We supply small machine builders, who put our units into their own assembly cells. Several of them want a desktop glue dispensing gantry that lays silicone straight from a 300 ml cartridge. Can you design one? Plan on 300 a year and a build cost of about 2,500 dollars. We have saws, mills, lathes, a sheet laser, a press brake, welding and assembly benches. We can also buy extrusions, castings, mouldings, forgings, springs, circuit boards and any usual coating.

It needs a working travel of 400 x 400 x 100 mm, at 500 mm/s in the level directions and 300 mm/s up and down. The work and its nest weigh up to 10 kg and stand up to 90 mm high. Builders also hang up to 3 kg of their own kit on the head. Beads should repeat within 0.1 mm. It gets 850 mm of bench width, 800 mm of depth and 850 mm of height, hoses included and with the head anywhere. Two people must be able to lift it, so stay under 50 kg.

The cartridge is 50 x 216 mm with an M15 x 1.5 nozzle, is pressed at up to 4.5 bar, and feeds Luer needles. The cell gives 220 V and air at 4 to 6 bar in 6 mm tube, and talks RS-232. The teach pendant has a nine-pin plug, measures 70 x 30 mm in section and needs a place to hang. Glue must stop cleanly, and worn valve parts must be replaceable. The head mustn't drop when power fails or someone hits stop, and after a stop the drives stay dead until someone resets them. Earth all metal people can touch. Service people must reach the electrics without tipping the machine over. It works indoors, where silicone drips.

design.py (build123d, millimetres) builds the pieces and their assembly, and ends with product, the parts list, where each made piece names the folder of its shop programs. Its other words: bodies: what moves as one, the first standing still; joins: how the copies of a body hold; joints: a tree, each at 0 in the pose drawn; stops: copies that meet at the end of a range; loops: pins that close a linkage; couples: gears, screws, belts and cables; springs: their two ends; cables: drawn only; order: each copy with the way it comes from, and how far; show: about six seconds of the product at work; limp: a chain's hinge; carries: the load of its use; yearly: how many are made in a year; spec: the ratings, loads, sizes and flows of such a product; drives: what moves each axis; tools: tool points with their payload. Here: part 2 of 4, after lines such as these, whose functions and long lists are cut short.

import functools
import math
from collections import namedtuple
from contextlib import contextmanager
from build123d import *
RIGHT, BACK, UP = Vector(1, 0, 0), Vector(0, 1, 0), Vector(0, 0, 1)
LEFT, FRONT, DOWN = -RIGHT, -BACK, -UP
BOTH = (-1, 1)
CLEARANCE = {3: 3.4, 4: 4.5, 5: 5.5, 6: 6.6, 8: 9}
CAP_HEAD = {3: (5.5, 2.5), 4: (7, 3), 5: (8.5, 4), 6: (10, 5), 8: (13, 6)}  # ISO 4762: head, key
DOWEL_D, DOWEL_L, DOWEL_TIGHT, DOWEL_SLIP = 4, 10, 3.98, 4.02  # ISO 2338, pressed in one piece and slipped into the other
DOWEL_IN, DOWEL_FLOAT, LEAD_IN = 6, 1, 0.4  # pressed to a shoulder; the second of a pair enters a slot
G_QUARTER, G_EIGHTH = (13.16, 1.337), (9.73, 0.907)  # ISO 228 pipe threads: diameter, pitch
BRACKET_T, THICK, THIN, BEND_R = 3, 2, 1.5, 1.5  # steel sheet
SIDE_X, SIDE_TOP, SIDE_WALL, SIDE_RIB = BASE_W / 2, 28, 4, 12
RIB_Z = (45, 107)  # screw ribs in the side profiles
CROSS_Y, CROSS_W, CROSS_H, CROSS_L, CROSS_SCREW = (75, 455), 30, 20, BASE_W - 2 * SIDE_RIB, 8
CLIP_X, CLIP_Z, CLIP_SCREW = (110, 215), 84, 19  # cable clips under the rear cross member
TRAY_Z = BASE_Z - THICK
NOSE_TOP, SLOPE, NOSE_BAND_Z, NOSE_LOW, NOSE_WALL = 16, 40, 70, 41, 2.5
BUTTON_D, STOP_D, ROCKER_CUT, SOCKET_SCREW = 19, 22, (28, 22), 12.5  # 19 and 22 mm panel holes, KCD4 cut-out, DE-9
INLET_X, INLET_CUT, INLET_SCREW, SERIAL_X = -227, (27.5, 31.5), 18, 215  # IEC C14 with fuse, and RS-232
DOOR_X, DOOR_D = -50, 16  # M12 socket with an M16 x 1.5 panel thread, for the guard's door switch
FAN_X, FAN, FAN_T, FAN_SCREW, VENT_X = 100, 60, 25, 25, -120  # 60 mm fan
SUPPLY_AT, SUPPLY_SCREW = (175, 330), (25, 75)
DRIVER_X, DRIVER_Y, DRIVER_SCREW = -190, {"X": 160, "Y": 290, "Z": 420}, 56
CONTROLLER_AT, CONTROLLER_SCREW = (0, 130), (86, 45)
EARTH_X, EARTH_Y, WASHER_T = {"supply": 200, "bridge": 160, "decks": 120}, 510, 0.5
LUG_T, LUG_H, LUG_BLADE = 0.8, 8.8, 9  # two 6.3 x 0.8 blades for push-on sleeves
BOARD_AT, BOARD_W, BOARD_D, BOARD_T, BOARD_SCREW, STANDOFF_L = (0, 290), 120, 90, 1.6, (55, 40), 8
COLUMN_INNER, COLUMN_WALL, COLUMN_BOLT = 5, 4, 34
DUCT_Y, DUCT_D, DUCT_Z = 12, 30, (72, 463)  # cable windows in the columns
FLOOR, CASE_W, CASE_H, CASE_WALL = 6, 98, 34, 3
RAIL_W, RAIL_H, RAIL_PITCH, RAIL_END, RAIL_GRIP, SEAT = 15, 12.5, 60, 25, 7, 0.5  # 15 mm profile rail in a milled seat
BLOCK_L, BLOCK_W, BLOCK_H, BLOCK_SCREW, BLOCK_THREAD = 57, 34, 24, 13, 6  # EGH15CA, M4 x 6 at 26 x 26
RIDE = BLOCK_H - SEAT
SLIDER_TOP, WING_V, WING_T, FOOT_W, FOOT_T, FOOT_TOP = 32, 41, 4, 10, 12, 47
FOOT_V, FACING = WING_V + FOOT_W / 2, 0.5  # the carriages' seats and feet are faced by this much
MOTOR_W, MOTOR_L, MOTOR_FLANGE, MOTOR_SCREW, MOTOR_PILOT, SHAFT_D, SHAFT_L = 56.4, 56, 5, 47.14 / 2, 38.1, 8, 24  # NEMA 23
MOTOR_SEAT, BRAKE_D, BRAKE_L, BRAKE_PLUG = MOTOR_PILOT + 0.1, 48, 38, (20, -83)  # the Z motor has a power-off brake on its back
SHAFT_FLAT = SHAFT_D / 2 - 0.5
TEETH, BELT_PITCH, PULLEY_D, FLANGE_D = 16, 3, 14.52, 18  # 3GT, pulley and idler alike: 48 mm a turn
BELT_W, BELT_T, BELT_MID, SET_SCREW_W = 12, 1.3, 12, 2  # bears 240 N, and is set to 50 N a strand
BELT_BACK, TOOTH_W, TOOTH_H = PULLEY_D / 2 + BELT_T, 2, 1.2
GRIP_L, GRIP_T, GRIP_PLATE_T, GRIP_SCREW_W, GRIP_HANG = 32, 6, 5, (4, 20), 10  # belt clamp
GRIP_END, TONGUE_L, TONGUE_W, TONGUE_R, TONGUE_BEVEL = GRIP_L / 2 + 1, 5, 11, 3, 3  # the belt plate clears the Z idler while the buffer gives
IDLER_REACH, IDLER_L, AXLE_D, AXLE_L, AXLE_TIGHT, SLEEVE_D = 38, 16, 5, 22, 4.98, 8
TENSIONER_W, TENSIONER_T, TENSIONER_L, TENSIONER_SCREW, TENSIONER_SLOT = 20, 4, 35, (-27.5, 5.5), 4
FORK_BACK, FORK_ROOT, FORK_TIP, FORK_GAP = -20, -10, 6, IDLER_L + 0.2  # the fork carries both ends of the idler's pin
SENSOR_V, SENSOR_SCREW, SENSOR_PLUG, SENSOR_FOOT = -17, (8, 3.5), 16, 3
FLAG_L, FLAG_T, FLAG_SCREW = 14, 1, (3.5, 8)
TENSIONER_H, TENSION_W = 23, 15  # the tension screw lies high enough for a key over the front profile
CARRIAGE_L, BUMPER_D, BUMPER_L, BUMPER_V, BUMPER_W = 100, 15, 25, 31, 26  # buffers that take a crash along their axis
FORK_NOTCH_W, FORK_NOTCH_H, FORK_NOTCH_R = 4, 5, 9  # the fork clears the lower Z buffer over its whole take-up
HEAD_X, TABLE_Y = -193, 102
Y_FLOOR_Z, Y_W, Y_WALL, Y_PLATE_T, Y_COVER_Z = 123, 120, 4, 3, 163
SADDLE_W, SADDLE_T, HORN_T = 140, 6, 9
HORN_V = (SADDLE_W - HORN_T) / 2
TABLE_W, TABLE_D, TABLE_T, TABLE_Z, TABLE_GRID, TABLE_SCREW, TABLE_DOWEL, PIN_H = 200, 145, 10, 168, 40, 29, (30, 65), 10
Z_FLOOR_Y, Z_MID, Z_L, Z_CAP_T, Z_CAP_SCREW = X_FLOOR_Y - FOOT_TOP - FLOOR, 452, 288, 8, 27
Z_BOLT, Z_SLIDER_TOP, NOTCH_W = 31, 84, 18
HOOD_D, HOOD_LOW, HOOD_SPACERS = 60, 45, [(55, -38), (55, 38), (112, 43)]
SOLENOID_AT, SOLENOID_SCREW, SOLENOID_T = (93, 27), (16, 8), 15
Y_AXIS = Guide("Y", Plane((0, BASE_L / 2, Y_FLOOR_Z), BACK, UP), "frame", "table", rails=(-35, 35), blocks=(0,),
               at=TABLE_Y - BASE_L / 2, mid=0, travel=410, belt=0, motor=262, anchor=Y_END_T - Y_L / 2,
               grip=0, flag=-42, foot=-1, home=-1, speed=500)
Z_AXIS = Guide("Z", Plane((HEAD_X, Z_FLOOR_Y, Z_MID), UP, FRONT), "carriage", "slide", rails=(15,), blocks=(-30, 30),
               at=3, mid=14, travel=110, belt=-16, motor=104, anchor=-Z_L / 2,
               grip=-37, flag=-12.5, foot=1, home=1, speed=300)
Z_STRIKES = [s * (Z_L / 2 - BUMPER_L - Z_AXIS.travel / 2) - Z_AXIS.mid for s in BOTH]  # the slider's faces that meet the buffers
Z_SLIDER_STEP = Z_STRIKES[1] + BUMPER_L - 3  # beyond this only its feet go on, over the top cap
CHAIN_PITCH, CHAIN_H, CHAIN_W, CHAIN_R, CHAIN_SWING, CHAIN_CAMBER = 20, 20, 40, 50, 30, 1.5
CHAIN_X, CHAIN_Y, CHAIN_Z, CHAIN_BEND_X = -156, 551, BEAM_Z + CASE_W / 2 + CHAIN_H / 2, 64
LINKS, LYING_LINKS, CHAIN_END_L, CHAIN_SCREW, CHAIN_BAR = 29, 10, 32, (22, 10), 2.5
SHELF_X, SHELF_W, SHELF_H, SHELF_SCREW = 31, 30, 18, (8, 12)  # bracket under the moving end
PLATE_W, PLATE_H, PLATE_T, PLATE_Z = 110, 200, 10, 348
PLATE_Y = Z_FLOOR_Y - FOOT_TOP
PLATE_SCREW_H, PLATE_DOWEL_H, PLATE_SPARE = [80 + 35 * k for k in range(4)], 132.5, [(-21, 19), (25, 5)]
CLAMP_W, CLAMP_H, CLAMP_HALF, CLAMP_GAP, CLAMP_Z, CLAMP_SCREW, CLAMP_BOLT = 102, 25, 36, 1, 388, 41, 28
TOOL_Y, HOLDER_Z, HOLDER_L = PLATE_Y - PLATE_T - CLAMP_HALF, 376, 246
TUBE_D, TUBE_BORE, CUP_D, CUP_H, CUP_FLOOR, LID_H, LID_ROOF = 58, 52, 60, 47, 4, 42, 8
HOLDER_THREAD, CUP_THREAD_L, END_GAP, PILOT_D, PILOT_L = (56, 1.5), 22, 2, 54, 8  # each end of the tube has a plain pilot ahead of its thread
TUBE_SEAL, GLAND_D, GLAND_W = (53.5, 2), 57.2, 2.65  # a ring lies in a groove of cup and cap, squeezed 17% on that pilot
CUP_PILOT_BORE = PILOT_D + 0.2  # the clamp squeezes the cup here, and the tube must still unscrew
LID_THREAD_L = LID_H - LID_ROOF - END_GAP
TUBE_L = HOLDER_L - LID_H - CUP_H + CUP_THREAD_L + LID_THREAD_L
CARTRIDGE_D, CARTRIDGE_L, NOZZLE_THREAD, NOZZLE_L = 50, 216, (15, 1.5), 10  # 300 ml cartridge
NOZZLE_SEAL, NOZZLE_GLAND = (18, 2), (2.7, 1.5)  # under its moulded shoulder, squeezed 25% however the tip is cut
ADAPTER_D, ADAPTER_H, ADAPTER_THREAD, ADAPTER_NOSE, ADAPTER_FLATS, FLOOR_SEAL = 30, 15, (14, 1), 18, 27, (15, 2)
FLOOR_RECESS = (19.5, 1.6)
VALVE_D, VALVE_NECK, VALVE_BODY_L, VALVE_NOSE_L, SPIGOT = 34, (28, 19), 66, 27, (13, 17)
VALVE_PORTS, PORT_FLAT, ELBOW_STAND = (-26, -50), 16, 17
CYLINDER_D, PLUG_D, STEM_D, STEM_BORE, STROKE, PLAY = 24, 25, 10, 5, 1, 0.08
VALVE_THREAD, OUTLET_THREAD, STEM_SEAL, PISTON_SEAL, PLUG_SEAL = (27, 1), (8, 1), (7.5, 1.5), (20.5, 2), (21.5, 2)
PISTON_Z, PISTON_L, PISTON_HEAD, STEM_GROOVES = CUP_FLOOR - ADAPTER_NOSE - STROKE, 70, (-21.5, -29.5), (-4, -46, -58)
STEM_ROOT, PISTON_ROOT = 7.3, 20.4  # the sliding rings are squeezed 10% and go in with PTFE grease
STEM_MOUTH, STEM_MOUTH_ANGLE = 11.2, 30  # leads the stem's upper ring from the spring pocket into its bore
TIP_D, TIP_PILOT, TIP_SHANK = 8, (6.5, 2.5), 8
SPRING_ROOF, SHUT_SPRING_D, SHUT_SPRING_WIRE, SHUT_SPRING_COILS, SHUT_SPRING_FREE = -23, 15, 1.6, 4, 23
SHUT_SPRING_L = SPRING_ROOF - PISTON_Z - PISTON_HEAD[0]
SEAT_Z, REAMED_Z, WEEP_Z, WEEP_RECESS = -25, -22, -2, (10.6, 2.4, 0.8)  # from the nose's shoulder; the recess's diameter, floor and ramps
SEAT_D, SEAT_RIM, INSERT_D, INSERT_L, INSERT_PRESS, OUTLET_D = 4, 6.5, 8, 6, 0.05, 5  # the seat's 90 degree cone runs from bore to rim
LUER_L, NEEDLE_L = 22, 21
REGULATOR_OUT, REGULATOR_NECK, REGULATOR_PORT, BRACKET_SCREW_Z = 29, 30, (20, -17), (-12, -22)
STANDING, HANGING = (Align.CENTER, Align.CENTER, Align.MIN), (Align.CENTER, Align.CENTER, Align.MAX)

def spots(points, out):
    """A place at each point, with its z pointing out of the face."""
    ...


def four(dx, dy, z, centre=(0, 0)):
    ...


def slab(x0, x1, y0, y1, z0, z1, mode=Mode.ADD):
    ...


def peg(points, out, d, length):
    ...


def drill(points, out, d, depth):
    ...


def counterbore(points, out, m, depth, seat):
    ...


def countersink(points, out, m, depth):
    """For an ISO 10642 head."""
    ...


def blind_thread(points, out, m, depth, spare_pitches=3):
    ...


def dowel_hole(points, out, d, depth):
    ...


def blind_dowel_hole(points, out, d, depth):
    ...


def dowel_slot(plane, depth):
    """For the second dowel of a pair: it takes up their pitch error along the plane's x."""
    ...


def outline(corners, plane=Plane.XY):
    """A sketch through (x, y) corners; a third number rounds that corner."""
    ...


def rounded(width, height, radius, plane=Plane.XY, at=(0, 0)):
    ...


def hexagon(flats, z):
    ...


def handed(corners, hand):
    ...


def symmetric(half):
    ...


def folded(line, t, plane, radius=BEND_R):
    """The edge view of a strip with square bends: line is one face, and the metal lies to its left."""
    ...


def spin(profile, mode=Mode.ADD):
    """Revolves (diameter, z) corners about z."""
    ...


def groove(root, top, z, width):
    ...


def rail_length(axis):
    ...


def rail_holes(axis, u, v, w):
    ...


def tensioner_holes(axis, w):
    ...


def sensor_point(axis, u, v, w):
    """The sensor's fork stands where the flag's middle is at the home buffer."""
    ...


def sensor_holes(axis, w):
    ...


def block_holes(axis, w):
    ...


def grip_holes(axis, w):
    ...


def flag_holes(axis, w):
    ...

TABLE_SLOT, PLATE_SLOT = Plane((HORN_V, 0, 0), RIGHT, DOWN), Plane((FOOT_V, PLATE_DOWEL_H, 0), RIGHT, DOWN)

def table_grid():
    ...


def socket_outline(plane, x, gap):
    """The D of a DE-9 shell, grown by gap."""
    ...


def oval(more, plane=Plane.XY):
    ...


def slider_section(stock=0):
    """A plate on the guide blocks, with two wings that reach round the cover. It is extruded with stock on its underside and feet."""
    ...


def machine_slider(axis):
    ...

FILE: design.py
def make_z_slider():
    plate = PLATE_Z - Z_MID - Z_AXIS.at
    with BuildPart() as slider:
        extrude(Pos(Z_STRIKES[0], 0, 0) * slider_section(), Z_SLIDER_TOP - Z_STRIKES[0])
        for s in BOTH:  # notches: for the top buffer, and to reach the housing's upper screws
            extrude(rounded(80, NOTCH_W, 3, Plane.XY.offset(RIDE), (Z_STRIKES[1] + 40, s * BUMPER_V)), SLIDER_TOP - RIDE, mode=Mode.SUBTRACT)
        slab(Z_SLIDER_STEP, Z_SLIDER_TOP, -CASE_W / 2, CASE_W / 2, RIDE, FOOT_TOP - FOOT_T, Mode.SUBTRACT)
        machine_slider(Z_AXIS)
        blind_thread([(plate + h, s * FOOT_V, FOOT_TOP) for h in PLATE_SCREW_H for s in BOTH], UP, 5, 8.5, spare_pitches=2)
        blind_dowel_hole([(plate + PLATE_DOWEL_H, s * FOOT_V, FOOT_TOP) for s in BOTH], UP, DOWEL_TIGHT, DOWEL_IN)
    return slider.part


def saddle_section(stock=0):
    """Extruded with stock on its underside and horns."""
    half, top = SADDLE_W / 2, TABLE_Z - Y_FLOOR_Z + stock
    keel = [(half - 5, RIDE - stock), (half - 5, RIDE)] if stock else []
    return outline(symmetric([*keel, (half, RIDE, 4), (half, top), (half - HORN_T, top), (half - HORN_T, RIDE + SADDLE_T, 1)]), Plane.YZ)


def make_y_saddle():
    top, deck = TABLE_Z - Y_FLOOR_Z, RIDE + SADDLE_T
    with BuildPart() as saddle:
        extrude(saddle_section(), CARRIAGE_L / 2, both=True)
        drill(block_holes(Y_AXIS, deck), UP, CLEARANCE[4], SADDLE_T)
        drill(grip_holes(Y_AXIS, deck), UP, CLEARANCE[3], SADDLE_T)
        drill(flag_holes(Y_AXIS, deck), UP, 3, SADDLE_T)
        blind_thread(four(TABLE_SCREW, HORN_V, top), UP, 4, 12)
        blind_dowel_hole([(0, s * HORN_V, top) for s in BOTH], UP, DOWEL_TIGHT, DOWEL_IN)
    return saddle.part


def make_table():
    with BuildPart() as table:
        extrude(rounded(TABLE_W, TABLE_D, 3), TABLE_T)
        drill(table_grid(), UP, 4, TABLE_T)  # M4 for fixtures
        drill(four(*TABLE_DOWEL, TABLE_T), UP, DOWEL_SLIP, TABLE_T)  # 4 mm fixture dowels
        countersink(four(HORN_V, TABLE_SCREW, TABLE_T), UP, 4, TABLE_T)
        blind_dowel_hole([(-HORN_V, 0, 0)], DOWN, DOWEL_SLIP, 5)
        dowel_slot(TABLE_SLOT, 5)
    return table.part


# ================================================================ belt drive, the same on each axis
def make_tensioner():
    """A fork round the idler, with a slotted tail. The tension screw draws on its back."""
    half = TENSIONER_W / 2
    with BuildPart() as tensioner:
        slab(-TENSIONER_L, FORK_BACK, -half, half, 0, TENSIONER_T)
        slab(FORK_BACK, FORK_TIP, -half, half, 0, TENSIONER_H)
        dowel_hole([(0, 0, TENSIONER_H)], UP, AXLE_TIGHT, TENSIONER_H)
        slab(FORK_ROOT, FORK_TIP, -half, half, TENSIONER_T, TENSIONER_T + FORK_GAP, Mode.SUBTRACT)
        drill([(FORK_BACK, 0, TENSION_W)], LEFT, 4, FORK_ROOT - FORK_BACK)
        with BuildSketch(Plane.XY.offset(TENSIONER_H)):  # notch for the buffer: full width along the back, running out in the cheek
            with Locations(((FORK_BACK + FORK_ROOT) / 2, FORK_NOTCH_W - half - FORK_NOTCH_R)):
                SlotCenterToCenter(FORK_ROOT - FORK_BACK, 2 * FORK_NOTCH_R)
        extrude(amount=-FORK_NOTCH_H, mode=Mode.SUBTRACT)
        with BuildSketch():
            with Locations(*[(TENSIONER_SCREW[0], s * TENSIONER_SCREW[1]) for s in BOTH]):
                SlotCenterToCenter(TENSIONER_SLOT, CLEARANCE[4])
        extrude(amount=TENSIONER_T, mode=Mode.SUBTRACT)
    return tensioner.part


def make_belt_block():
    """Hangs under a carriage; y = 0 lies on the belt's back."""
    with BuildPart() as block:
        slab(-GRIP_L / 2, GRIP_L / 2, -GRIP_T, 0, 1, RIDE)
        blind_thread([(s * GRIP_HANG, -GRIP_T / 2, RIDE) for s in BOTH], UP, 3, 8)
        drill([(0, 0, w) for w in GRIP_SCREW_W], BACK, CLEARANCE[3], GRIP_T)
    return block.part


def belt_grooves():
    return [s * BELT_PITCH * k for s in BOTH for k in range(1, 6)]


def make_belt_plate():
    """Its grooves take five teeth of each of the belt's ends, and its bevelled tongues pass between an idler's flanges; y = 0 lies on the belt."""
    with BuildPart() as plate:
        slab(-GRIP_END, GRIP_END, 0, GRIP_PLATE_T, 1, 2 * BELT_MID - 1)
        chamfer(plate.edges().filter_by(Axis.Z).group_by(Axis.Y)[-1], TONGUE_BEVEL)
        with BuildSketch(Plane.XZ), Locations((0, BELT_MID)), GridLocations(2 * GRIP_END, 2 * TONGUE_W, 2, 2):
            RectangleRounded(2 * TONGUE_L, TONGUE_W, TONGUE_R)
        extrude(amount=-GRIP_PLATE_T, mode=Mode.SUBTRACT)
        with BuildSketch(), Locations(*[(x, 0) for x in belt_grooves()]):
            SlotOverall(2 * TOOTH_H, TOOTH_W, rotation=90)
        extrude(amount=2 * BELT_MID, mode=Mode.SUBTRACT)
        drill([(0, 0, w) for w in GRIP_SCREW_W], FRONT, 3, GRIP_PLATE_T)
    return plate.part


def make_home_flag():
    """z = 0 lies under the carriage; the vane hangs about y = 0."""
    with BuildPart() as flag:
        extrude(folded([(11.5, 0), (-FLAG_T / 2, 0), (-FLAG_T / 2, -15)], FLAG_T, Plane.YZ, FLAG_T), FLAG_L / 2, both=True)
        drill([(s * FLAG_SCREW[0], FLAG_SCREW[1], 0) for s in BOTH], UP, CLEARANCE[3], FLAG_T)
    return flag.part


# ================================================================ head
def make_head_plate():
    """z = 0 is its back, y = 0 its lower edge."""
    with BuildPart() as plate:
        extrude(rounded(PLATE_W, PLATE_H, 4, at=(0, PLATE_H / 2)), PLATE_T)
        counterbore([(s * FOOT_V, h, PLATE_T) for s in BOTH for h in PLATE_SCREW_H], UP, 5, PLATE_T, 5)
        drill([(x, h, PLATE_T) for x, h in PLATE_SPARE], UP, 4, PLATE_T)  # M4 for other tools
        counterbore([(s * CLAMP_BOLT, CLAMP_Z + CLAMP_H / 2 - PLATE_Z, 0) for s in BOTH], DOWN, 5, PLATE_T, 5)
        blind_dowel_hole([(-FOOT_V, PLATE_DOWEL_H, 0)], DOWN, DOWEL_SLIP, 5)
        dowel_slot(PLATE_SLOT, 5)
    return plate.part


def clamp_half(side):
    extrude(outline(symmetric([(CLAMP_W / 2, side * CLAMP_GAP / 2), (CLAMP_W / 2, side * CLAMP_HALF, 1)])), CLAMP_H)
    Hole(CUP_D / 2)


def make_clamp_seat():
    with BuildPart() as seat:
        clamp_half(1)
        blind_thread([(s * CLAMP_SCREW, CLAMP_GAP / 2, CLAMP_H / 2) for s in BOTH], FRONT, 8, 18)
        blind_thread([(s * CLAMP_BOLT, CLAMP_HALF, CLAMP_H / 2) for s in BOTH], BACK, 5, 13)
    return seat.part


def make_clamp_bar():
    with BuildPart() as bar:
        clamp_half(-1)
        counterbore([(s * CLAMP_SCREW, -CLAMP_HALF, CLAMP_H / 2) for s in BOTH], FRONT, 8, CLAMP_HALF, 8)
    return bar.part


def tube_socket(mouth, out, length, bore=PILOT_D):
    """For an end of the tube: thread, then a plain bore with the ring's groove. The ring lets go while the thread still holds."""
    drill([(0, 0, mouth)], out, HOLDER_THREAD[0], length - PILOT_L + 0.5)
    drill([(0, 0, mouth)], out, bore, length + END_GAP)
    groove(PILOT_D - 1, GLAND_D, mouth - out.Z * (length - PILOT_L / 2), GLAND_W)


def make_holder_cup():
    with BuildPart() as cup:
        spin([(0, 0), (CUP_D - 10, 0), (CUP_D, 5), (CUP_D, CUP_H - 0.5), (CUP_D - 1, CUP_H), (0, CUP_H)])
        drill([(0, 0, CUP_H)], UP, TUBE_BORE, CUP_H - CUP_FLOOR)
        tube_socket(CUP_H, UP, CUP_THREAD_L, CUP_PILOT_BORE)
        Hole(ADAPTER_THREAD[0] / 2 + 0.25)
        drill([(0, 0, CUP_FLOOR)], UP, *FLOOR_RECESS)  # for the ring under the adapter
    return cup.part


def make_holder_tube():
    thread, pilot, low, high = HOLDER_THREAD[0], PILOT_D - 0.1, CUP_THREAD_L, TUBE_L - LID_THREAD_L
    end = [(TUBE_BORE, 0), (pilot - 0.7, 0), (pilot, 1.3), (pilot, PILOT_L), (thread, PILOT_L + 1)]  # 15 degree lead-in for the ring
    with BuildPart() as tube:
        spin([*end, (thread, low), (TUBE_D, low), (TUBE_D, high), (thread, high), *[(d, TUBE_L - z) for d, z in end[::-1]]])
        for z in (low - 1.25, high + 1.25):  # thread reliefs
            groove(thread - 2, thread, z, 2.5)
    return tube.part


def make_holder_cap():
    with BuildPart() as cap:
        spin([(0, 0), (CUP_D - 1, 0), (CUP_D, 0.5), (CUP_D, LID_H - 1.5), (CUP_D - 3, LID_H), (0, LID_H)])
        tube_socket(0, DOWN, LID_THREAD_L)
        Hole(G_QUARTER[0] / 2)  # G1/4
    return cap.part


def make_outlet_adapter():
    """Takes the cartridge's M15 x 1.5 nozzle, seals on its shoulder, and clamps the cup on the valve. Its nose stops the piston."""
    thread, nose, (width, depth) = ADAPTER_THREAD[0], STEM_D - PLAY, NOZZLE_GLAND
    with BuildPart() as adapter:
        spin([(0, -ADAPTER_NOSE), (nose - 1, -ADAPTER_NOSE), (nose, 0.5 - ADAPTER_NOSE), (nose, -11), (thread - 1.4, -11), (thread, -10.3),
              (thread, 0), (ADAPTER_D, 0), (ADAPTER_D, ADAPTER_H - 0.5), (ADAPTER_D - 1, ADAPTER_H), (0, ADAPTER_H)])
        groove(STEM_SEAL[0], STEM_D, 2.5 - ADAPTER_NOSE, 2)
        groove(NOZZLE_SEAL[0], NOZZLE_SEAL[0] + 2 * width, ADAPTER_H, 2 * depth)
        drill([(0, 0, ADAPTER_H)], UP, NOZZLE_THREAD[0], NOZZLE_L + 2.5)
        Hole(STEM_BORE / 2)
        with Locations((0, 0, 7)), PolarLocations(ADAPTER_FLATS / 2 + 2, 6, 30):  # a hexagon, for a socket down the cup
            Box(4, 16, ADAPTER_H, align=STANDING, mode=Mode.SUBTRACT)
    return adapter.part


def make_valve_body():
    """z = 0 is its top. Inside, from above: inlet thread, stem bore, spring pocket, air cylinder, plug bore, nose thread."""
    (neck, neck_l), end, roof = VALVE_NECK, -VALVE_BODY_L, PISTON_Z + PISTON_HEAD[0] + 3
    ramp = (STEM_MOUTH - STEM_D) / 2 / math.tan(math.radians(STEM_MOUTH_ANGLE))
    with BuildPart() as body:
        spin([(0, 0), (neck - 1, 0), (neck, -0.5), (neck, -neck_l), (VALVE_D - 2, -neck_l), (VALVE_D, -neck_l - 1),
              (VALVE_D, end + 0.5), (VALVE_D - 1, end), (0, end)])
        spin([(0, 0), (ADAPTER_THREAD[0], 0), (ADAPTER_THREAD[0], -9), (STEM_D + 0.6, -9), (STEM_D, -9.6), (STEM_D, SPRING_ROOF + ramp), (STEM_MOUTH, SPRING_ROOF),
              (17, SPRING_ROOF), (17, roof), (CYLINDER_D, roof), (CYLINDER_D, end + 21), (PLUG_D, end + 19), (PLUG_D, end + 9), (PLUG_D + 0.9, end + 8),
              (VALVE_THREAD[0], end + 8), (VALVE_THREAD[0], end), (0, end)], Mode.SUBTRACT)
        ports = [(0, -VALVE_D / 2, z) for z in VALVE_PORTS]
        drill(ports, FRONT, 11, VALVE_D / 2 - PORT_FLAT)
        drill(ports, FRONT, 5, 10)  # M5 air ports
    return body.part


def make_valve_nose():
    """z = 0 is its shoulder. It closes the cylinder, guides the stem and holds the seat."""
    (spigot, spigot_l), low, thread, plug = SPIGOT, -VALVE_NOSE_L, VALVE_THREAD[0], PLUG_D - PLAY
    end, floor, (recess, flat, ramp) = low - spigot_l, SEAT_Z - INSERT_L, WEEP_RECESS
    with BuildPart() as nose:
        spin([(0, 14), (plug - 1, 14), (plug, 13.5), (plug, 6.5), (thread, 5.5), (thread, 0), (VALVE_D - 1, 0), (VALVE_D, -0.5),
              (VALVE_D, low + 1.5), (VALVE_D - 3, low), (spigot, low), (spigot, end + 0.5), (spigot - 1, end), (0, end)])
        groove(thread - 1.4, thread, 1, 2)
        groove(PLUG_SEAL[0], PLUG_D, 11, 2.65)
        spin([(0, 14), (STEM_D + 0.6, 14), (STEM_D, 13.4), (STEM_D, REAMED_Z), (STEM_D - 0.3, REAMED_Z), (STEM_D - 0.3, SEAT_Z),
              (INSERT_D, SEAT_Z), (INSERT_D, floor + 0.8), (INSERT_D - 0.2, floor + 0.8), (INSERT_D - 0.2, floor),
              (OUTLET_D, floor), (OUTLET_D, end), (0, end)], Mode.SUBTRACT)
        spin([(0, WEEP_Z + flat / 2 + ramp), (STEM_D, WEEP_Z + flat / 2 + ramp), (recess, WEEP_Z + flat / 2), (recess, WEEP_Z - flat / 2),
              (STEM_D, WEEP_Z - flat / 2 - ramp), (0, WEEP_Z - flat / 2 - ramp)], Mode.SUBTRACT)  # keeps the ring off the weep hole's edge
        drill([(0, 0, end)], DOWN, OUTLET_THREAD[0], 7)
        drill([(0, 0, end)], DOWN, OUTLET_THREAD[0] - OUTLET_THREAD[1], 9)
        drill([(0, VALVE_D / 2, WEEP_Z)], BACK, 2, VALVE_D / 2)  # weep hole between air seal and glue seal
    return nose.part


def make_valve_seat():
    """The wearing part: pressed into the nose in line with the stem's bore, and driven out from below. z = 0 is its top."""
    outer = INSERT_D + INSERT_PRESS
    with BuildPart() as seat:
        spin([(SEAT_RIM, 0), (outer, 0), (outer, 1.5 - INSERT_L), (INSERT_D - 0.5, -INSERT_L), (SEAT_D, -INSERT_L), (SEAT_D, (SEAT_D - SEAT_RIM) / 2)])
    return seat.part


def make_valve_piston():
    """Glue runs down through its stem; z = 0 is its top."""
    stem, head, (top, low) = STEM_D - PLAY, CYLINDER_D - 2 * PLAY, PISTON_HEAD
    with BuildPart() as piston:
        spin([(0, 0), (stem - 1, 0), (stem, -0.5), (stem, top), (head - 1, top), (head, top - 0.5), (head, low + 0.5), (head - 1, low),
              (stem, low), (stem, 0.5 - PISTON_L), (stem - 1, -PISTON_L), (0, -PISTON_L)])
        for z in STEM_GROOVES:
            groove(STEM_ROOT, STEM_D, z, 2)
        groove(PISTON_ROOT, CYLINDER_D, (top + low) / 2, 2.65)
        Hole(STEM_BORE / 2)
        drill([(0, 0, -PISTON_L)], DOWN, 6, TIP_SHANK + 1)
        drill([(0, 0, -PISTON_L)], DOWN, *TIP_PILOT)
    return piston.part


def make_valve_spring():
    with BuildPart() as spring:
        Cylinder(SHUT_SPRING_D / 2, SHUT_SPRING_L, align=STANDING)
        Hole(SHUT_SPRING_D / 2 - SHUT_SPRING_WIRE)
    return spring.part


def make_valve_tip():
    """Screws into the stem, centred by its pilot; lets the glue out sideways, and shuts the seat with its cone. z = 0 is its shoulder."""
    rim, pilot, pilot_l = SEAT_Z - VALVE_BODY_L - PISTON_Z + PISTON_L, TIP_PILOT[0] - 0.02, TIP_PILOT[1] - 0.5
    point = rim - (SEAT_RIM - SEAT_D + 1) / 2
    with BuildPart() as tip:
        spin([(0, TIP_SHANK), (4.6, TIP_SHANK), (6, TIP_SHANK - 0.7), (6, pilot_l), (pilot, pilot_l - 0.4), (pilot, 0), (TIP_D, 0),
              (TIP_D, rim + (TIP_D - SEAT_RIM) / 2), (SEAT_D - 1, point), (0, point)])
        groove(4.7, 6, pilot_l + 0.75, 1.5)
        drill([(0, 0, TIP_SHANK)], UP, 3, TIP_SHANK + 4)
        drill([(0, TIP_D / 2, -2.5)], BACK, 2.5, TIP_D)
    return tip.part


# ================================================================ bought: fasteners and seals
SCREW_KINDS = {"Cap": "ISO4762", "Button": "ISO7380", "Countersunk": "ISO10642", "Set": "ISO4026"}


def make_screw(kind, m, length):
    shank = [(0, -length), (0.76 * m, -length), (m, 0.12 * m - length)]
    head, key = CAP_HEAD[m]
    heads = {"Cap": [(m, 0), (head, 0), (head, 0.9 * m), (0.9 * head, m)],
             "Button": [(m, 0), (1.9 * m, 0), (1.9 * m, 0.1 * m), (1.3 * m, 0.55 * m, 0.5 * m)],
             "Countersunk": [(m, -0.62 * m), (2.24 * m, 0)],
             "Set": [(m, 0)]}
    top = heads[kind][-1][1]
    with BuildPart() as screw:
        spin(shank + heads[kind] + [(0, top)])
        extrude(hexagon({"Cap": key, "Set": m / 2}.get(kind, (m + 1) / 2), top), -0.45 * m, mode=Mode.SUBTRACT)
    return screw.part


def make_dowel(d=DOWEL_D, length=DOWEL_L):
    with BuildPart() as pin:
        Cylinder(d / 2, length, align=STANDING)
        chamfer(pin.edges().filter_by(GeomType.CIRCLE), 0.4)
    return pin.part


def make_nut(m=4, flats=7, height=3.2):
    with BuildPart() as nut:
        extrude(hexagon(flats, 0), height)
        Hole(m / 2)
    return nut.part


def turned(profile):
    with BuildPart() as part:
        spin(profile)
    return part.part


def make_stud():
    return turned([(0, 0), (4, 0), (4, 11.5), (3.1, 12), (0, 12)])


def make_standoff():
    return turned([(3, 0), (4.2, 0), (4.2, STANDOFF_L), (3, STANDOFF_L)])


def make_clinch_nut():
    return turned([(3, -0.9), (4.2, -0.9), (4.2, 0), (6.3, 0), (6.3, 1.5), (3, 1.5)])


def hex_post(m, flats, length, stud):
    with BuildPart() as post:
        extrude(hexagon(flats, 0), length)
        Cylinder(m / 2, stud, align=HANGING)
        drill([(0, 0, length)], UP, m, min(10, length - 1))
    return post.part


def make_cover_spacer():
    return hex_post(4, 7, HOOD_D, 5)


def make_jack_screw():
    return hex_post(3, 5, 4, 6)


def make_o_ring(bore, cord):
    with BuildPart() as ring:
        Torus((bore + cord) / 2, cord / 2)
    return ring.part


def make_foot():
    return turned([(0, -TRAY_Z), (32, -TRAY_Z, 2), (36, 0), (8, 0), (8, 10), (0, 10)])


def make_bumper():
    return turned([(0, -6), (4, -6), (4, 0), (BUMPER_D, 0), (BUMPER_D, BUMPER_L, 1.5), (0, BUMPER_L)])


def make_fixture_pin():
    return turned([(0, -8), (4, -8), (4, 0), (4.5, 0), (4.5, PIN_H, 0.8), (0, PIN_H)])


def make_tube_bush():
    return turned([(7, -4), (9.4, -4), (10.4, -3), (10.4, 0), (13, 0), (13, 2, 1), (7, 2)])


def make_cable_bush():
    return turned([(DUCT_D - 2, -SIDE_WALL), (DUCT_D - 0.8, -SIDE_WALL), (DUCT_D + 0.4, 1 - SIDE_WALL), (DUCT_D + 0.4, 0), (DUCT_D + 3, 0),
                   (DUCT_D + 3, 1.5, 0.8), (DUCT_D - 2, 1.5, 1)])


def make_oval_grommet():
    with BuildPart() as grommet:
        extrude(oval(0), -THIN)
        extrude(oval(2), 1.2)
        extrude(oval(2, Plane.XY.offset(-THIN)), -1.2)
        extrude(oval(-1.2), 5, both=True, mode=Mode.SUBTRACT)
    return grommet.part


def make_cable_clip():
    """z = 0 lies under the cross member; the leads pass along y."""
    middle = CLIP_Z - RIB_Z[1] + CROSS_H / 2
    with BuildPart() as clip:
        extrude(rounded(28, -2 * middle, 5, Plane.XZ, (0, middle)), 5, both=True)
        slab(0, CLIP_SCREW + 5, -5, 5, -2, 0)
        extrude(rounded(24, -2 * middle - 4, 3, Plane.XZ, (0, middle)), 5, both=True, mode=Mode.SUBTRACT)
        drill([(CLIP_SCREW, 0, 0)], UP, CLEARANCE[4], 2)
    return clip.part


def make_toothed_washer():
    with BuildPart() as washer:
        Cylinder(4, WASHER_T, align=STANDING)
        Hole(2.15)
        with PolarLocations(4, 8):
            Box(1.6, 1.2, 2, mode=Mode.SUBTRACT)
    return washer.part


def make_earth_lug():
    with BuildPart() as lug:
        extrude(rounded(2 * LUG_BLADE + LUG_T, 8, 0.5), LUG_T)
        with Locations((-LUG_BLADE, 0), (LUG_BLADE, 0)):
            Box(LUG_T, 6.3, LUG_H, align=STANDING)
        Hole(2.15)
    return lug.part


# ================================================================ bought: guides and drives
def rail_section(gap):
    half = RAIL_W / 2 + gap
    return outline(symmetric([(half, 0), (half, 4), (half - 2, 6), (half - 2, 8 - gap), (half, 10 - gap), (half, RAIL_H + gap)]), Plane.YZ)


def make_rail(axis):
    with BuildPart() as rail:
        extrude(rail_section(0), rail_length(axis) / 2, both=True)
        drill(rail_holes(axis, 0, 0, RAIL_H), UP, CLEARANCE[4], RAIL_H)
        drill(rail_holes(axis, 0, 0, RAIL_H), UP, 7.5, RAIL_H - RAIL_GRIP)
    return rail.part


def make_guide_block():
    with BuildPart() as block:
        slab(-20, 20, -BLOCK_W / 2, BLOCK_W / 2, 4.5, BLOCK_H)
        slab(-BLOCK_L / 2, BLOCK_L / 2, 0.5 - BLOCK_W / 2, BLOCK_W / 2 - 0.5, 4.5, BLOCK_H - 1)  # end caps and wipers
        extrude(rail_section(0.04), BLOCK_L, both=True, mode=Mode.SUBTRACT)
        drill(four(BLOCK_SCREW, BLOCK_SCREW, BLOCK_H), UP, 4, BLOCK_THREAD)
    return block.part


def make_motor():
    """z = 0 is the mounting face; the plug looks toward -x."""
    with BuildPart() as motor:
        extrude(rounded(MOTOR_W, MOTOR_W, 4), -MOTOR_L)
        for x, y, z in four(MOTOR_W / 2, MOTOR_W / 2, -MOTOR_FLANGE):
            extrude(rounded(19, 19, 4, Plane.XY.offset(z), (x, y)), -MOTOR_L, mode=Mode.SUBTRACT)
        Cylinder(MOTOR_PILOT / 2, 1.6, align=STANDING)
        drill(four(MOTOR_SCREW, MOTOR_SCREW, 0), UP, 5, MOTOR_FLANGE)
        drill([(0, 0, 1.6)], UP, SHAFT_D + 0.06, MOTOR_L - 1)
        drill([(0, 0, -12)], UP, 35.4, 32)
        slab(-MOTOR_W / 2 - 4, -MOTOR_W / 2, -8, 8, -49, -39)
    return motor.part


def make_brake_motor():
    """Springs close its brake when the 24 V goes; the brake's socket looks toward +y."""
    reach, z = BRAKE_PLUG
    with BuildPart() as motor:
        add(make_motor())
        spin([(0, -MOTOR_L), (BRAKE_D, -MOTOR_L), (BRAKE_D, -MOTOR_L - BRAKE_L, 2), (0, -MOTOR_L - BRAKE_L)])
        slab(-3, 3, reach, BRAKE_D / 2, z - 4, z + 4, Mode.SUBTRACT)
    return motor.part

def make_motor_rotor():
    with BuildPart() as rotor:
        spin([(0, 4 - MOTOR_L), (SHAFT_D, 4 - MOTOR_L), (SHAFT_D, -43.9), (35, -43.9), (35, -12.1), (SHAFT_D, -12.1),
              (SHAFT_D, SHAFT_L - 0.4), (SHAFT_D - 0.8, SHAFT_L), (0, SHAFT_L)])
        slab(SHAFT_FLAT, SHAFT_D, -SHAFT_D, SHAFT_D, 4, SHAFT_L, Mode.SUBTRACT)
        slab(-SHAFT_D, SHAFT_D, SHAFT_FLAT, SHAFT_D, 4, SHAFT_L, Mode.SUBTRACT)
    return rotor.part


def toothed_wheel(bore, low):
    tread, top = BELT_W + 1, BELT_MID + BELT_W / 2 + 1.5
    spin([(bore, low), (FLANGE_D, low), (FLANGE_D, top), (bore, top)])
    groove(PULLEY_D, FLANGE_D, BELT_MID, tread)
    with Locations((0, 0, BELT_MID)), PolarLocations(PULLEY_D / 2 - TOOTH_H + TOOTH_W / 2, TEETH):
        Cylinder(TOOTH_W / 2, tread, mode=Mode.SUBTRACT)


def make_pulley():
    with BuildPart() as pulley:
        toothed_wheel(SHAFT_D + 0.03, 4 - FLOOR)
        for out in (RIGHT, BACK):
            drill([out * FLANGE_D / 2 + UP * SET_SCREW_W], out, 3, FLANGE_D / 2)
    return pulley.part


def make_idler():
    with BuildPart() as idler:
        toothed_wheel(SLEEVE_D + 0.1, TENSIONER_T + 0.5)
    return idler.part


def make_idler_sleeve():
    """The inner rings of the idler's two bearings, with the spacers between and beside them."""
    bore, top = AXLE_D + 0.02, TENSIONER_T + IDLER_L
    return turned([(bore, TENSIONER_T), (SLEEVE_D, TENSIONER_T), (SLEEVE_D, top), (bore, top)])


def belt_span(axis):
    return axis.motor - axis.anchor - IDLER_REACH


def belt_teeth(axis):
    """Whole teeth round both wheels, less the one that is left out between the belt's ends in their clamp."""
    return round(2 * belt_span(axis) / BELT_PITCH) + TEETH - 1


def make_belt(axis):
    with BuildPart() as belt:
        with BuildSketch():
            SlotCenterToCenter(belt_span(axis), 2 * BELT_BACK)
            SlotCenterToCenter(belt_span(axis), PULLEY_D, mode=Mode.SUBTRACT)
        extrude(amount=BELT_W / 2, both=True)
    return belt.part


def make_home_sensor():
    with BuildPart() as sensor:
        slab(-3.5, 20, -6.5, 6.5, 0, SENSOR_FOOT)
        slab(-3.5, 3.5, -6.5, 6.5, 0, 15.5)
        slab(-3.5, 3.5, -2.5, 2.5, 6.5, 15.5, Mode.SUBTRACT)
        drill([(SENSOR_SCREW[0], s * SENSOR_SCREW[1], SENSOR_FOOT) for s in BOTH], UP, CLEARANCE[3], SENSOR_FOOT)
        peg([(SENSOR_PLUG, 0, 0)], DOWN, 6, FLOOR + 2)
    return sensor.part


# ================================================================ bought: drag chain
def chain_cheeks(start, end, pin=None, eye=None):
    """Two cheeks from start to end. They butt when straight, and their bevels meet at the full swing toward +z."""
    high, half = CHAIN_H / 2, CHAIN_W / 2
    bevel = high * math.tan(math.radians(CHAIN_SWING / 2))
    side = [(start + 0.15, -high), (end - 0.15, -high), (end - 0.15, 0), (end - 0.15 - bevel, high), (start + 0.15 + bevel, high), (start + 0.15, 0)]
    for s in BOTH:
        extrude(outline(side, Plane.XZ.offset(s * half)), -s * 5)
    for s in BOTH:
        out = BACK * s
        if pin is not None:
            peg([(pin, s * (half - 5), 0)], out, 12, 2.4)
            drill([(pin, s * half, 0)], out, 12.4, 2.6)
            peg([(pin, s * (half - 5), 0)], out, 5, 4.8)
        if eye is not None:
            peg([(eye, s * half, 0)], -out, 12, 2.4)
            drill([(eye, s * (half - 5), 0)], -out, 12.4, 2.6)
            drill([(eye, s * half, 0)], out, 5.3, 5)


def make_chain_link():
    high, inner = CHAIN_H / 2, CHAIN_W / 2 - 5
    with BuildPart() as link:
        chain_cheeks(0, CHAIN_PITCH, pin=0, eye=CHAIN_PITCH)
        slab(1, CHAIN_PITCH - 1, -inner, inner, -high, CHAIN_BAR - high)
        slab(3.5, CHAIN_PITCH - 3.5, -inner, inner, high - CHAIN_BAR, high)
    return link.part


def chain_end(way):
    """An end link that reaches along way * x from its joint, with a floor to screw down and a tongue to tie the leads to."""
    high, inner = CHAIN_H / 2, CHAIN_W / 2 - 5
    with BuildPart() as link:
        if way < 0:
            chain_cheeks(-CHAIN_END_L, 0, eye=0)
        else:
            chain_cheeks(0, CHAIN_END_L, pin=0)
        slab(way * 8, way * (CHAIN_END_L - 3.5), -inner, inner, way * high, way * (high - CHAIN_BAR))
        slab(way * (CHAIN_END_L - 6), way * (CHAIN_END_L - 3.5), -12, 12, way * 3, way * high)
        slab(way * (CHAIN_END_L - 6), way * (CHAIN_END_L + 6), -12, 12, way * 3, way * 5)
        slab(way * (CHAIN_END_L + 5), way * (CHAIN_END_L + 7), -14, 14, way * 3, way * 6)
        drill([(way * CHAIN_SCREW[0], s * CHAIN_SCREW[1], way * high) for s in BOTH], UP * way, CLEARANCE[3], CHAIN_BAR)
    return link.part


def make_relief_tie():
    with BuildPart() as tie:
        extrude(rounded(27, 10, 1.2, Plane.YZ), 1.75, both=True)
        slab(-2, 2, -12.5, 12.5, -4, 4, Mode.SUBTRACT)
    return tie.part


def make_chain_fixed_end():
    return chain_end(-1)


def make_chain_moving_end():
    return chain_end(1)


def halve(too_far, low, high):
    for _ in range(32):
        middle = (low + high) / 2
        low, high = (low, middle) if too_far(middle) else (middle, high)
    return middle


@functools.cache
def chain_pose(travel):
    """(x, z, angle of the next link) at each pin, with the carriage moved by travel: along the beam, round a half circle, and back."""
    def pins(bend_x):
        def path(s):
            past = s - (bend_x - CHAIN_X)
            turn = min(max(past / CHAIN_R, 0), math.pi)
            return (bend_x + CHAIN_R * math.sin(turn) - abs(past - turn * CHAIN_R), CHAIN_Z + CHAIN_R * (1 - math.cos(turn)))
        run = [0]
        for _ in range(LINKS):
            run.append(halve(lambda s: math.dist(path(s), path(run[-1])) > CHAIN_PITCH, run[-1], run[-1] + 2 * CHAIN_PITCH))
        return [path(s) for s in run]
    end_x, guess = HEAD_X + SHELF_X + CHAIN_SCREW[0] + travel, CHAIN_BEND_X + travel / 2
    points = pins(halve(lambda x: pins(x)[-1][0] > end_x, guess - 2, guess + 2))
    angles = [abs(math.degrees(math.atan2(b[1] - a[1], b[0] - a[0]))) for a, b in zip(points, points[1:])] + [180]
    return [(*point, angle) for point, angle in zip(points, angles)]


def chain_bend(k, travel):
    return chain_pose(travel)[k][2] - chain_pose(travel)[k - 1][2]


# ================================================================ bought: electrics (panel parts have the panel's face at z = 0)
def make_button():
    with BuildPart() as button:
        spin([(0, -26), (14, -26), (14, -16), (BUTTON_D, -16), (BUTTON_D, 0), (22, 0), (22, 0.8), (19, 2), (0, 2)])
        groove(14.5, 15.5, 2, 2)
    return button.part


def make_stop_switch():
    return turned([(0, -32), (20, -32), (20, -14), (STOP_D, -14), (STOP_D, 2), (28, 2), (28, 12), (14, 12), (14, 22), (0, 22)])


def make_stop_knob():
    return turned([(0, 22), (14, 22), (14, 16), (33, 16, 1), (33, 26, 4), (14, 29, 20), (0, 29)])


def make_stop_collar():
    with BuildPart() as collar:
        spin([(STOP_D + 0.3, 0), (52, 0), (52, 2, 1), (39, 2, 1), (37, 17), (34.5, 17), (34.5, 2), (STOP_D + 0.3, 2)])
        slab(-4, 4, -20, 20, 12, 17, Mode.SUBTRACT)
    return collar.part


def make_power_switch():
    width, height = ROCKER_CUT
    with BuildPart() as switch:
        extrude(rounded(32, 25, 1), 2.5)
        extrude(rounded(width - 0.3, height - 0.3, 1), -19)
        slab(-11.5, 11.5, -8.5, 8.5, -4, 2.5, Mode.SUBTRACT)
        for s in BOTH:  # spring arms that catch behind the panel
            slab(-5, 5, s * (height / 2 - 1.8), s * height / 2, -15, -0.5, Mode.SUBTRACT)
            arm = [(height / 2 - 0.8, -15), (height / 2, -15), (height / 2, -6), (height / 2 + 0.6, -NOSE_WALL - 0.05), (height / 2 - 0.8, -NOSE_WALL - 0.05)]
            extrude(outline(handed(arm, s), Plane.YZ), 4, both=True)
        for x in (-7, 7):  # sleeved blade terminals
            slab(x - 4, x + 4, -8, 8, -28, -19)
    return switch.part


def make_power_rocker():
    with BuildPart() as rocker:
        extrude(outline([(-11.5, -4), (11.5, -4), (11.5, 7, 1), (0, 3.5, 20), (-11.5, 3.5, 1)], Plane.XZ), 8.5, both=True)
    return rocker.part


def make_socket():
    """DE-9; z = 0 lies behind the panel."""
    with BuildPart() as socket:
        extrude(rounded(31, 12.5, 1.5), -5)
        extrude(socket_outline(Plane.XY, 0, 0), 6)
        slab(-9, 9, -5, 5, -12, 0)
        drill([(s * SOCKET_SCREW, 0, 0) for s in BOTH], UP, 3, 5)
        drill([(1.385 * k, -1.42 if k % 2 else 1.42, 6) for k in range(-4, 5)], UP, 1.1, 4)
    return socket.part


def make_door_socket():
    """M12, for the plug of the guard's door switch."""
    return turned([(0, -20), (12, -20), (12, -14), (DOOR_D, -14), (DOOR_D, 0), (20, 0), (20, 2.5, 0.5), (12, 2.5), (12, -6), (8.5, -6), (8.5, 1), (0, 1)])


def make_mains_inlet():
    with BuildPart() as inlet:
        extrude(rounded(44, 35, 5), 3)
        extrude(rounded(INLET_CUT[0] - 0.5, INLET_CUT[1] - 0.5, 2), -28)
        extrude(outline(symmetric([(12, -3), (12, 8), (7, 13)]), Plane.XY.offset(3)), -17, mode=Mode.SUBTRACT)
        for x, y in ((-7, 3), (0, 7), (7, 3)):
            slab(x - 1, x + 1, y - 2, y + 2, -14, 0)
        slab(-11, 11, -14, -6, 3, 4)  # fuse drawer
        drill([(s * INLET_SCREW, 0, 3) for s in BOTH], UP, CLEARANCE[3], 3)
    return inlet.part


def make_fan():
    with BuildPart() as fan:
        extrude(rounded(FAN, FAN, 4), -FAN_T)
        Hole(FAN / 2 - 1.5)
        Cylinder(13, FAN_T, align=HANGING)
        with Locations((0, 0, -23.5)), PolarLocations(21, 4):
            Box(17, 3, 3)
        with Locations((0, 0, -11)), PolarLocations(19, 7):
            Box(16, 15, 1, rotation=(50, 0, 0))
        drill(four(FAN_SCREW, FAN_SCREW, 0), UP, CLEARANCE[4], FAN_T)
    return fan.part


def make_power_supply():
    with BuildPart() as supply:
        slab(-57.5, 57.5, -107.5, 107.5, 0, 30)
        slab(-56, 56, -107.5, -90, 8, 30, Mode.SUBTRACT)
        slab(-42, 50, -106, -93, 8, 20)  # terminal strip
        with Locations((10, 55, 30)), PolarLocations(17, 10):
            Box(18, 4, 3, mode=Mode.SUBTRACT)
        drill(four(*SUPPLY_SCREW, 0), DOWN, 4, 5)
    return supply.part


def make_driver():
    with BuildPart() as driver:
        slab(-38, 38, -59, 59, 0, 3)
        slab(-38, 38, -50, 50, 0, 34)
        with Locations((0, 0, 8)), GridLocations(8, 0, 9, 1):  # heat sink
            Box(5, 100, 8, mode=Mode.SUBTRACT)
        slab(38, 50, -47, -20, 14, 25)  # step and direction plug
        slab(38, 50, -5, 45, 14, 25)  # supply and motor plug
        drill([(0, s * DRIVER_SCREW, 3) for s in BOTH], UP, CLEARANCE[3], 3)
    return driver.part


def make_controller():
    with BuildPart() as controller:
        slab(-92, 92, -55, 55, 0, 3)
        extrude(rounded(160, 110, 3), 26)
        for s in BOTH:  # plug rows
            slab(-72, 72, s * 43, s * 53, 26, 32)
        drill(four(*CONTROLLER_SCREW, 3), UP, CLEARANCE[3], 3)
    return controller.part


# ================================================================ bought: air and glue
def make_regulator():
    """z = 0 is the shoulder under the bracket. IN looks toward -y and OUT toward +y; it has a gauge port on each side."""
    reach, port = REGULATOR_PORT
    with BuildPart() as regulator:
        spin([(0, -35), (22, -35, 1), (22, -28), (34, -28, 2), (36, 0), (REGULATOR_NECK, 0), (REGULATOR_NECK, 12), (27.5, 12), (26, 39, 2), (0, 39)])
        with Locations((0, 0, 16)), PolarLocations(14.5, 10):
            Cylinder(2, 24, align=STANDING, mode=Mode.SUBTRACT)
        peg([(0, -reach, port)], BACK, 19, 2 * reach)
        peg([(-reach, 0, port)], RIGHT, 14, 2 * reach)
        for s in BOTH:
            drill([(0, s * reach, port)], BACK * s, G_QUARTER[0], 9)
            drill([(s * reach, 0, port)], RIGHT * s, G_EIGHTH[0], 7)
        drill([(0, reach, port)], BACK, 5, 2 * reach)
        drill([(reach, 0, port)], RIGHT, 2, 2 * reach)
    return regulator.part


def make_gauge_plug():
    """G1/8, in the port that the gauge leaves free."""
    with BuildPart() as plug:
        spin([(0, -6), (G_EIGHTH[0], -6), (G_EIGHTH[0], 0), (13, 0), (13, 2, 0.8), (0, 2)])
        extrude(hexagon(5, 2), -4, mode=Mode.SUBTRACT)
    return plug.part


def make_regulator_nut():
    with BuildPart() as nut:
        spin([(REGULATOR_NECK, 0), (37.5, 0), (37.5, 9, 1.5), (REGULATOR_NECK, 9)])
        with PolarLocations(19.5, 18):
            Cylinder(1.3, 9, align=STANDING, mode=Mode.SUBTRACT)
    return nut.part


def make_gauge():
    with BuildPart() as gauge:
        spin([(0, -6), (G_EIGHTH[0], -6), (G_EIGHTH[0], 9), (39, 9, 3), (39, 27), (41, 27), (41, 34, 1), (35.5, 34), (35.5, 32.5), (37, 32.5), (37, 31), (0, 31)])
        slab(-5.5, 5.5, -5.5, 5.5, 0, 9)
    return gauge.part


def make_gauge_dial():
    with BuildPart() as dial:
        Cylinder(18.5, 1.5, align=STANDING)
        with Locations((0, 0, 1.5)):
            with PolarLocations(15, 11, -45, 270, endpoint=True):
                Box(4, 0.6, 0.6, mode=Mode.SUBTRACT)
            Cylinder(2, 0.8, align=STANDING)
        slab(-0.5, 0.5, 0, 12.5, 1.5, 2.1)
    return dial.part


def make_straight_fitting():
    """G1/4 to 6 mm push-in."""
    with BuildPart() as fitting:
        spin([(0, -7), (G_QUARTER[0], -7), (G_QUARTER[0], 0), (12, 0), (12, 12), (9, 12), (9, 14), (12, 14), (12, 16), (0, 16)])
        extrude(hexagon(14, 0), 8)
        Hole(2)
        drill([(0, 0, 16)], UP, 6.2, 10)
    return fitting.part


def elbow(thread, thread_l, flats, stand, arm):
    """A swivel elbow for 6 mm tube; its mouth looks toward +x."""
    with BuildPart() as fitting:
        Cylinder(thread / 2, thread_l, align=HANGING)
        extrude(hexagon(flats, 0), 3)
        spin([(0, 3), (12, 3), (12, stand + 6, 3), (0, stand + 6)])
        peg([(0, 0, stand)], RIGHT, 10.5, arm - 3)
        peg([(0, 0, stand)], RIGHT, 8, arm)
        peg([(arm - 1.5, 0, stand)], RIGHT, 11, 1.5)
        drill([(0, 0, -thread_l)], DOWN, 2.5, thread_l + stand)
        drill([(arm, 0, stand)], RIGHT, 4, arm + 2)
        drill([(arm, 0, stand)], RIGHT, 6.2, 8)
    return fitting.part


def make_regulator_elbow():
    return elbow(G_QUARTER[0], 7, 14, 11, 22)


def make_valve_elbow():
    return elbow(5, 3.5, 9, ELBOW_STAND, 14)


def make_hand_valve():
    """In the line to the holder cap: a quarter turn vents the holder. The air runs along x."""
    with BuildPart() as valve:
        spin([(0, -13), (24, -13, 2), (24, 12, 2), (17, 12), (17, 19), (0, 19)])
        extrude(rounded(18, 9, 3, Plane.XY.offset(19)), 12)
        extrude(rounded(20, 21, 4, Plane.YZ), 19, both=True)
        peg([(-25, 0, 0)], RIGHT, 13, 50)
        drill([(25, 0, 0)], RIGHT, 4, 50)
        for s in BOTH:
            drill([(s * 25, 0, 0)], RIGHT * s, 6.2, 10)
    return valve.part


def make_solenoid_valve():
    """Its two work ports look toward +x; a tee stands on the supply port."""
    with BuildPart() as valve:
        extrude(rounded(50, 24, 2), SOLENOID_T)
        peg([(25, s * 5, 9) for s in BOTH], RIGHT, 9.5, 10)
        drill([(35, s * 5, 9) for s in BOTH], RIGHT, 6.2, 8)
        peg([(5, -5, SOLENOID_T)], UP, 10, 17)
        peg([(-8, -5, 32)], RIGHT, 11, 28)
        drill([(20, -5, 32)], RIGHT, 6.2, 28)
        slab(-24, -16, -1, 7, SOLENOID_T, SOLENOID_T + 5)  # coil plug
        drill([(s * SOLENOID_SCREW[0], s * SOLENOID_SCREW[1], SOLENOID_T) for s in BOTH], UP, CLEARANCE[3], SOLENOID_T)
    return valve.part


def make_cable_tie():
    with BuildPart() as tie:
        Cylinder(7.7, 3.5)
        slab(7, 12, -2.5, 2.5, -2.5, 2.5)
        Hole(6.7)
    return tie.part


def make_cartridge():
    """300 ml, with its plunger near the top; z = 0 is its shoulder."""
    bore, nozzle = CARTRIDGE_D - 3, NOZZLE_THREAD[0]
    return turned([(7, -NOZZLE_L), (nozzle, -NOZZLE_L), (nozzle, 0), (CARTRIDGE_D, 0, 2), (CARTRIDGE_D, CARTRIDGE_L), (bore, CARTRIDGE_L),
                   (bore, 180), (0, 180), (0, 177), (bore, 177), (bore, 2), (7, 2)])


def make_luer_adapter():
    """M8 x 1 to male Luer lock."""
    with BuildPart() as adapter:
        spin([(0, 6), (OUTLET_THREAD[0], 6), (OUTLET_THREAD[0], -8), (11.5, -8), (11.5, -LUER_L, 1), (0, -LUER_L)])
        extrude(hexagon(12, 0), -6)
        with Locations((0, 0, -10)), PolarLocations(6.1, 12):  # the collar's grip
            Cylinder(0.8, 9, align=HANGING, mode=Mode.SUBTRACT)
        drill([(0, 0, -LUER_L)], DOWN, 7.8, 6)
        Hole(1.25)
    return adapter.part


def make_needle():
    """14 gauge on a Luer hub; z = 0 is the adapter's mouth."""
    return turned([(2.5, 6), (7.8, 6), (7.8, -2), (5, -7), (2.1, -7), (2.1, -NEEDLE_L), (1.6, -NEEDLE_L), (1.6, -2)])


# ================================================================ where each copy goes, in the order of assembly
PLACES, BODIES, JOINS, ORDER = {}, {"frame": []}, [], []
BENCHES, BUMPERS, LUGS = [ORDER], {}, {}
FLIP = Rot(180, 0, 0)
TOOL = Pos(HEAD_X, TOOL_Y, HOLDER_Z)
HEAD_PLATE = Plane((HEAD_X, PLATE_Y, PLATE_Z), RIGHT, FRONT).location


def way_of(place, way=UP):
    return (place * Pos(way)).position - place.position


def copy_at(piece, body, place):
    PLACES.setdefault(piece, []).append(place)
    BODIES.setdefault(body, []).append(f"{piece}-{len(PLACES[piece])}")
    return BODIES[body][-1]


def step(names, way, travel):
    """way: a direction, a list of straight moves outward, or the word for what is laid in place."""
    how = {"in_place": way} if isinstance(way, str) else {"path": way} if isinstance(way, list) else {"from": way, "travel": travel}
    BENCHES[-1].append({"put": names, **how})
    return names


def put(piece, body, places, way, travel=40):
    """Copies of one piece that come from one way."""
    if isinstance(places, Location):
        return put(piece, body, [places], way, travel)[0]
    return step([copy_at(piece, body, place) for place in places], way, travel)


def fit(piece, body, places, travel=25):
    """Copies that come in along their own z."""
    return put(piece, body, places, way_of(places if isinstance(places, Location) else places[0]), travel)


def screws(piece, body, points, out, frame=Location()):
    return fit(piece, body, [frame * spot for spot in spots(points, out)], int(piece.rpartition("x")[2]) + 1)


def dowels(owner, body, points, out, frame=Location()):
    pins = fit("Dowel", body, [frame * spot * Pos(0, 0, -DOWEL_IN) for spot in spots(points, out)], DOWEL_L)
    JOINS.extend([pin, owner, "press"] for pin in pins)


def press_bush(piece, owner, point, out):
    JOINS.append([fit(piece, "frame", spots([point], out)[0], 10), owner, "press"])


def earth_stud(name, owner, place, wall):
    """A pressed stud with tag, toothed washer and nut; place lies on the outer face and looks inward."""
    JOINS.append([put("Stud", "frame", place, way_of(place, DOWN), 15), owner, "press"])
    LUGS[name] = place * Pos(0, 0, wall)
    for piece, z in (("Earth lug", 0), ("Toothed washer", LUG_T), ("Nut", LUG_T + WASHER_T)):
        fit(piece, "frame", LUGS[name] * Pos(0, 0, z), 14)


@contextmanager
def group(name, way, travel):
    """What is built aside first."""
    BENCHES.append([])
    yield
    steps = BENCHES.pop()
    BENCHES[-1].append({"group": name, "steps": steps})
    step([f"@{name}"], way, travel)


def build_drive(axis, carriage):
    """Motor, idler, belt, guides and carriage of one axis, in its housing."""
    frame, name, fixed, moving = axis.frame.location, axis.name, axis.on, axis.moves
    along, up = axis.frame.x_dir, axis.frame.z_dir
    rider, shaft, pin = frame * Pos(axis.at, 0), frame * Pos(axis.motor, axis.belt), frame * Pos(axis.anchor + IDLER_REACH, axis.belt)
    rotor, idler = f"{name} rotor", f"{name} idler"
    case = "Brake motor" if axis is Z_AXIS else "Motor"
    with group(f"{name} motor", -up, 35):
        motor = step([copy_at(piece, body, shaft * Pos(0, 0, -FLOOR)) for piece, body in ((case, fixed), (f"{case} rotor", rotor))], up, 10)
        pulley = fit("Pulley", rotor, shaft)
        for out in (RIGHT, BACK):
            screws("Set screw M3x5", rotor, [out * (SHAFT_FLAT + 5) + UP * SET_SCREW_W], out, shaft)
    screws("Cap screw M4x10", fixed, four(MOTOR_SCREW, MOTOR_SCREW, -FLOOR - MOTOR_FLANGE), DOWN, shaft)
    with group(f"{name} tensioner", up, 50):
        fork = fit("Tensioner", fixed, pin)
        _, roller = step([copy_at("Idler sleeve", fixed, pin), copy_at("Idler", idler, pin)], along, 20)
        JOINS.append([fit("Idler pin", fixed, pin * Pos(0, 0, TENSIONER_H - AXLE_L)), fork, "press"])
    screws("Cap screw M4x10", fixed, tensioner_holes(axis, TENSIONER_T), UP, frame)
    grip = rider * Pos(axis.grip, axis.belt - BELT_BACK)
    with group(f"{name} belt clamp", up, 50):
        plate = fit("Belt plate", moving, grip * Pos(0, BELT_T))
        fit("Belt block", moving, grip)
        screws("Cap screw M3x12", moving, [(0, -GRIP_T, w) for w in GRIP_SCREW_W], FRONT, grip)
    belt = put(f"{name} belt", fixed, pin * Pos(belt_span(axis) / 2, 0, BELT_MID), "wound")
    for v in axis.rails:
        fit(f"{name} rail", fixed, frame * Pos(axis.mid, v, -SEAT), 50)
        screws("Cap screw M4x12", fixed, rail_holes(axis, axis.mid, v, RAIL_GRIP - SEAT), UP, frame)
        for u in axis.blocks[::-1]:
            put("Guide block", moving, rider * Pos(u, v, -SEAT), -along, axis.at + u - axis.anchor + BLOCK_L)
    fit("Home sensor", fixed, frame * Pos(sensor_point(axis, 0, 0, 0)) * Rot(0, 0, 90 - 90 * axis.home), 50)
    screws("Cap screw M3x8", fixed, sensor_holes(axis, SENSOR_FOOT), UP, frame)
    with group(f"{name} rider", up, 60):
        fit(carriage, moving, rider)
        put("Home flag", moving, rider * Pos(axis.flag, axis.belt + SENSOR_V, RIDE) * Rot(0, 0, 90 - 90 * axis.foot), -up)
        screws("Button screw M3x6", moving, flag_holes(axis, RIDE - FLAG_T), DOWN, rider)
    seat = RIDE + SADDLE_T if axis is Y_AXIS else SLIDER_TOP - 3.5
    screws("Cap screw M4x10", moving, block_holes(axis, seat), UP, rider)
    screws("Cap screw M3x12", moving, grip_holes(axis, seat), UP, rider)
    return dict(motor=motor, pulley=pulley, roller=roller, belt=belt, plate=plate, shaft=shaft.position, pin=pin.position, rider=f"{carriage}-1")


def bumper(axis, end, reach, v=-BUMPER_V):
    """On the end wall that lies reach from the middle of the housing."""
    place = axis.frame.location * spots([(end * reach, v, BUMPER_W)], LEFT * end)[0]
    BUMPERS[axis.name, end] = fit("Bumper", axis.on, place, 10)


def tension_screw(axis):
    head = axis.frame.location * Pos(axis.anchor - COLUMN_INNER, axis.belt, TENSION_W) * Rot(0, -90, 0)
    put("Cap screw M4x30", axis.on, head, [axis.frame.x_dir * -60, FRONT * 60])
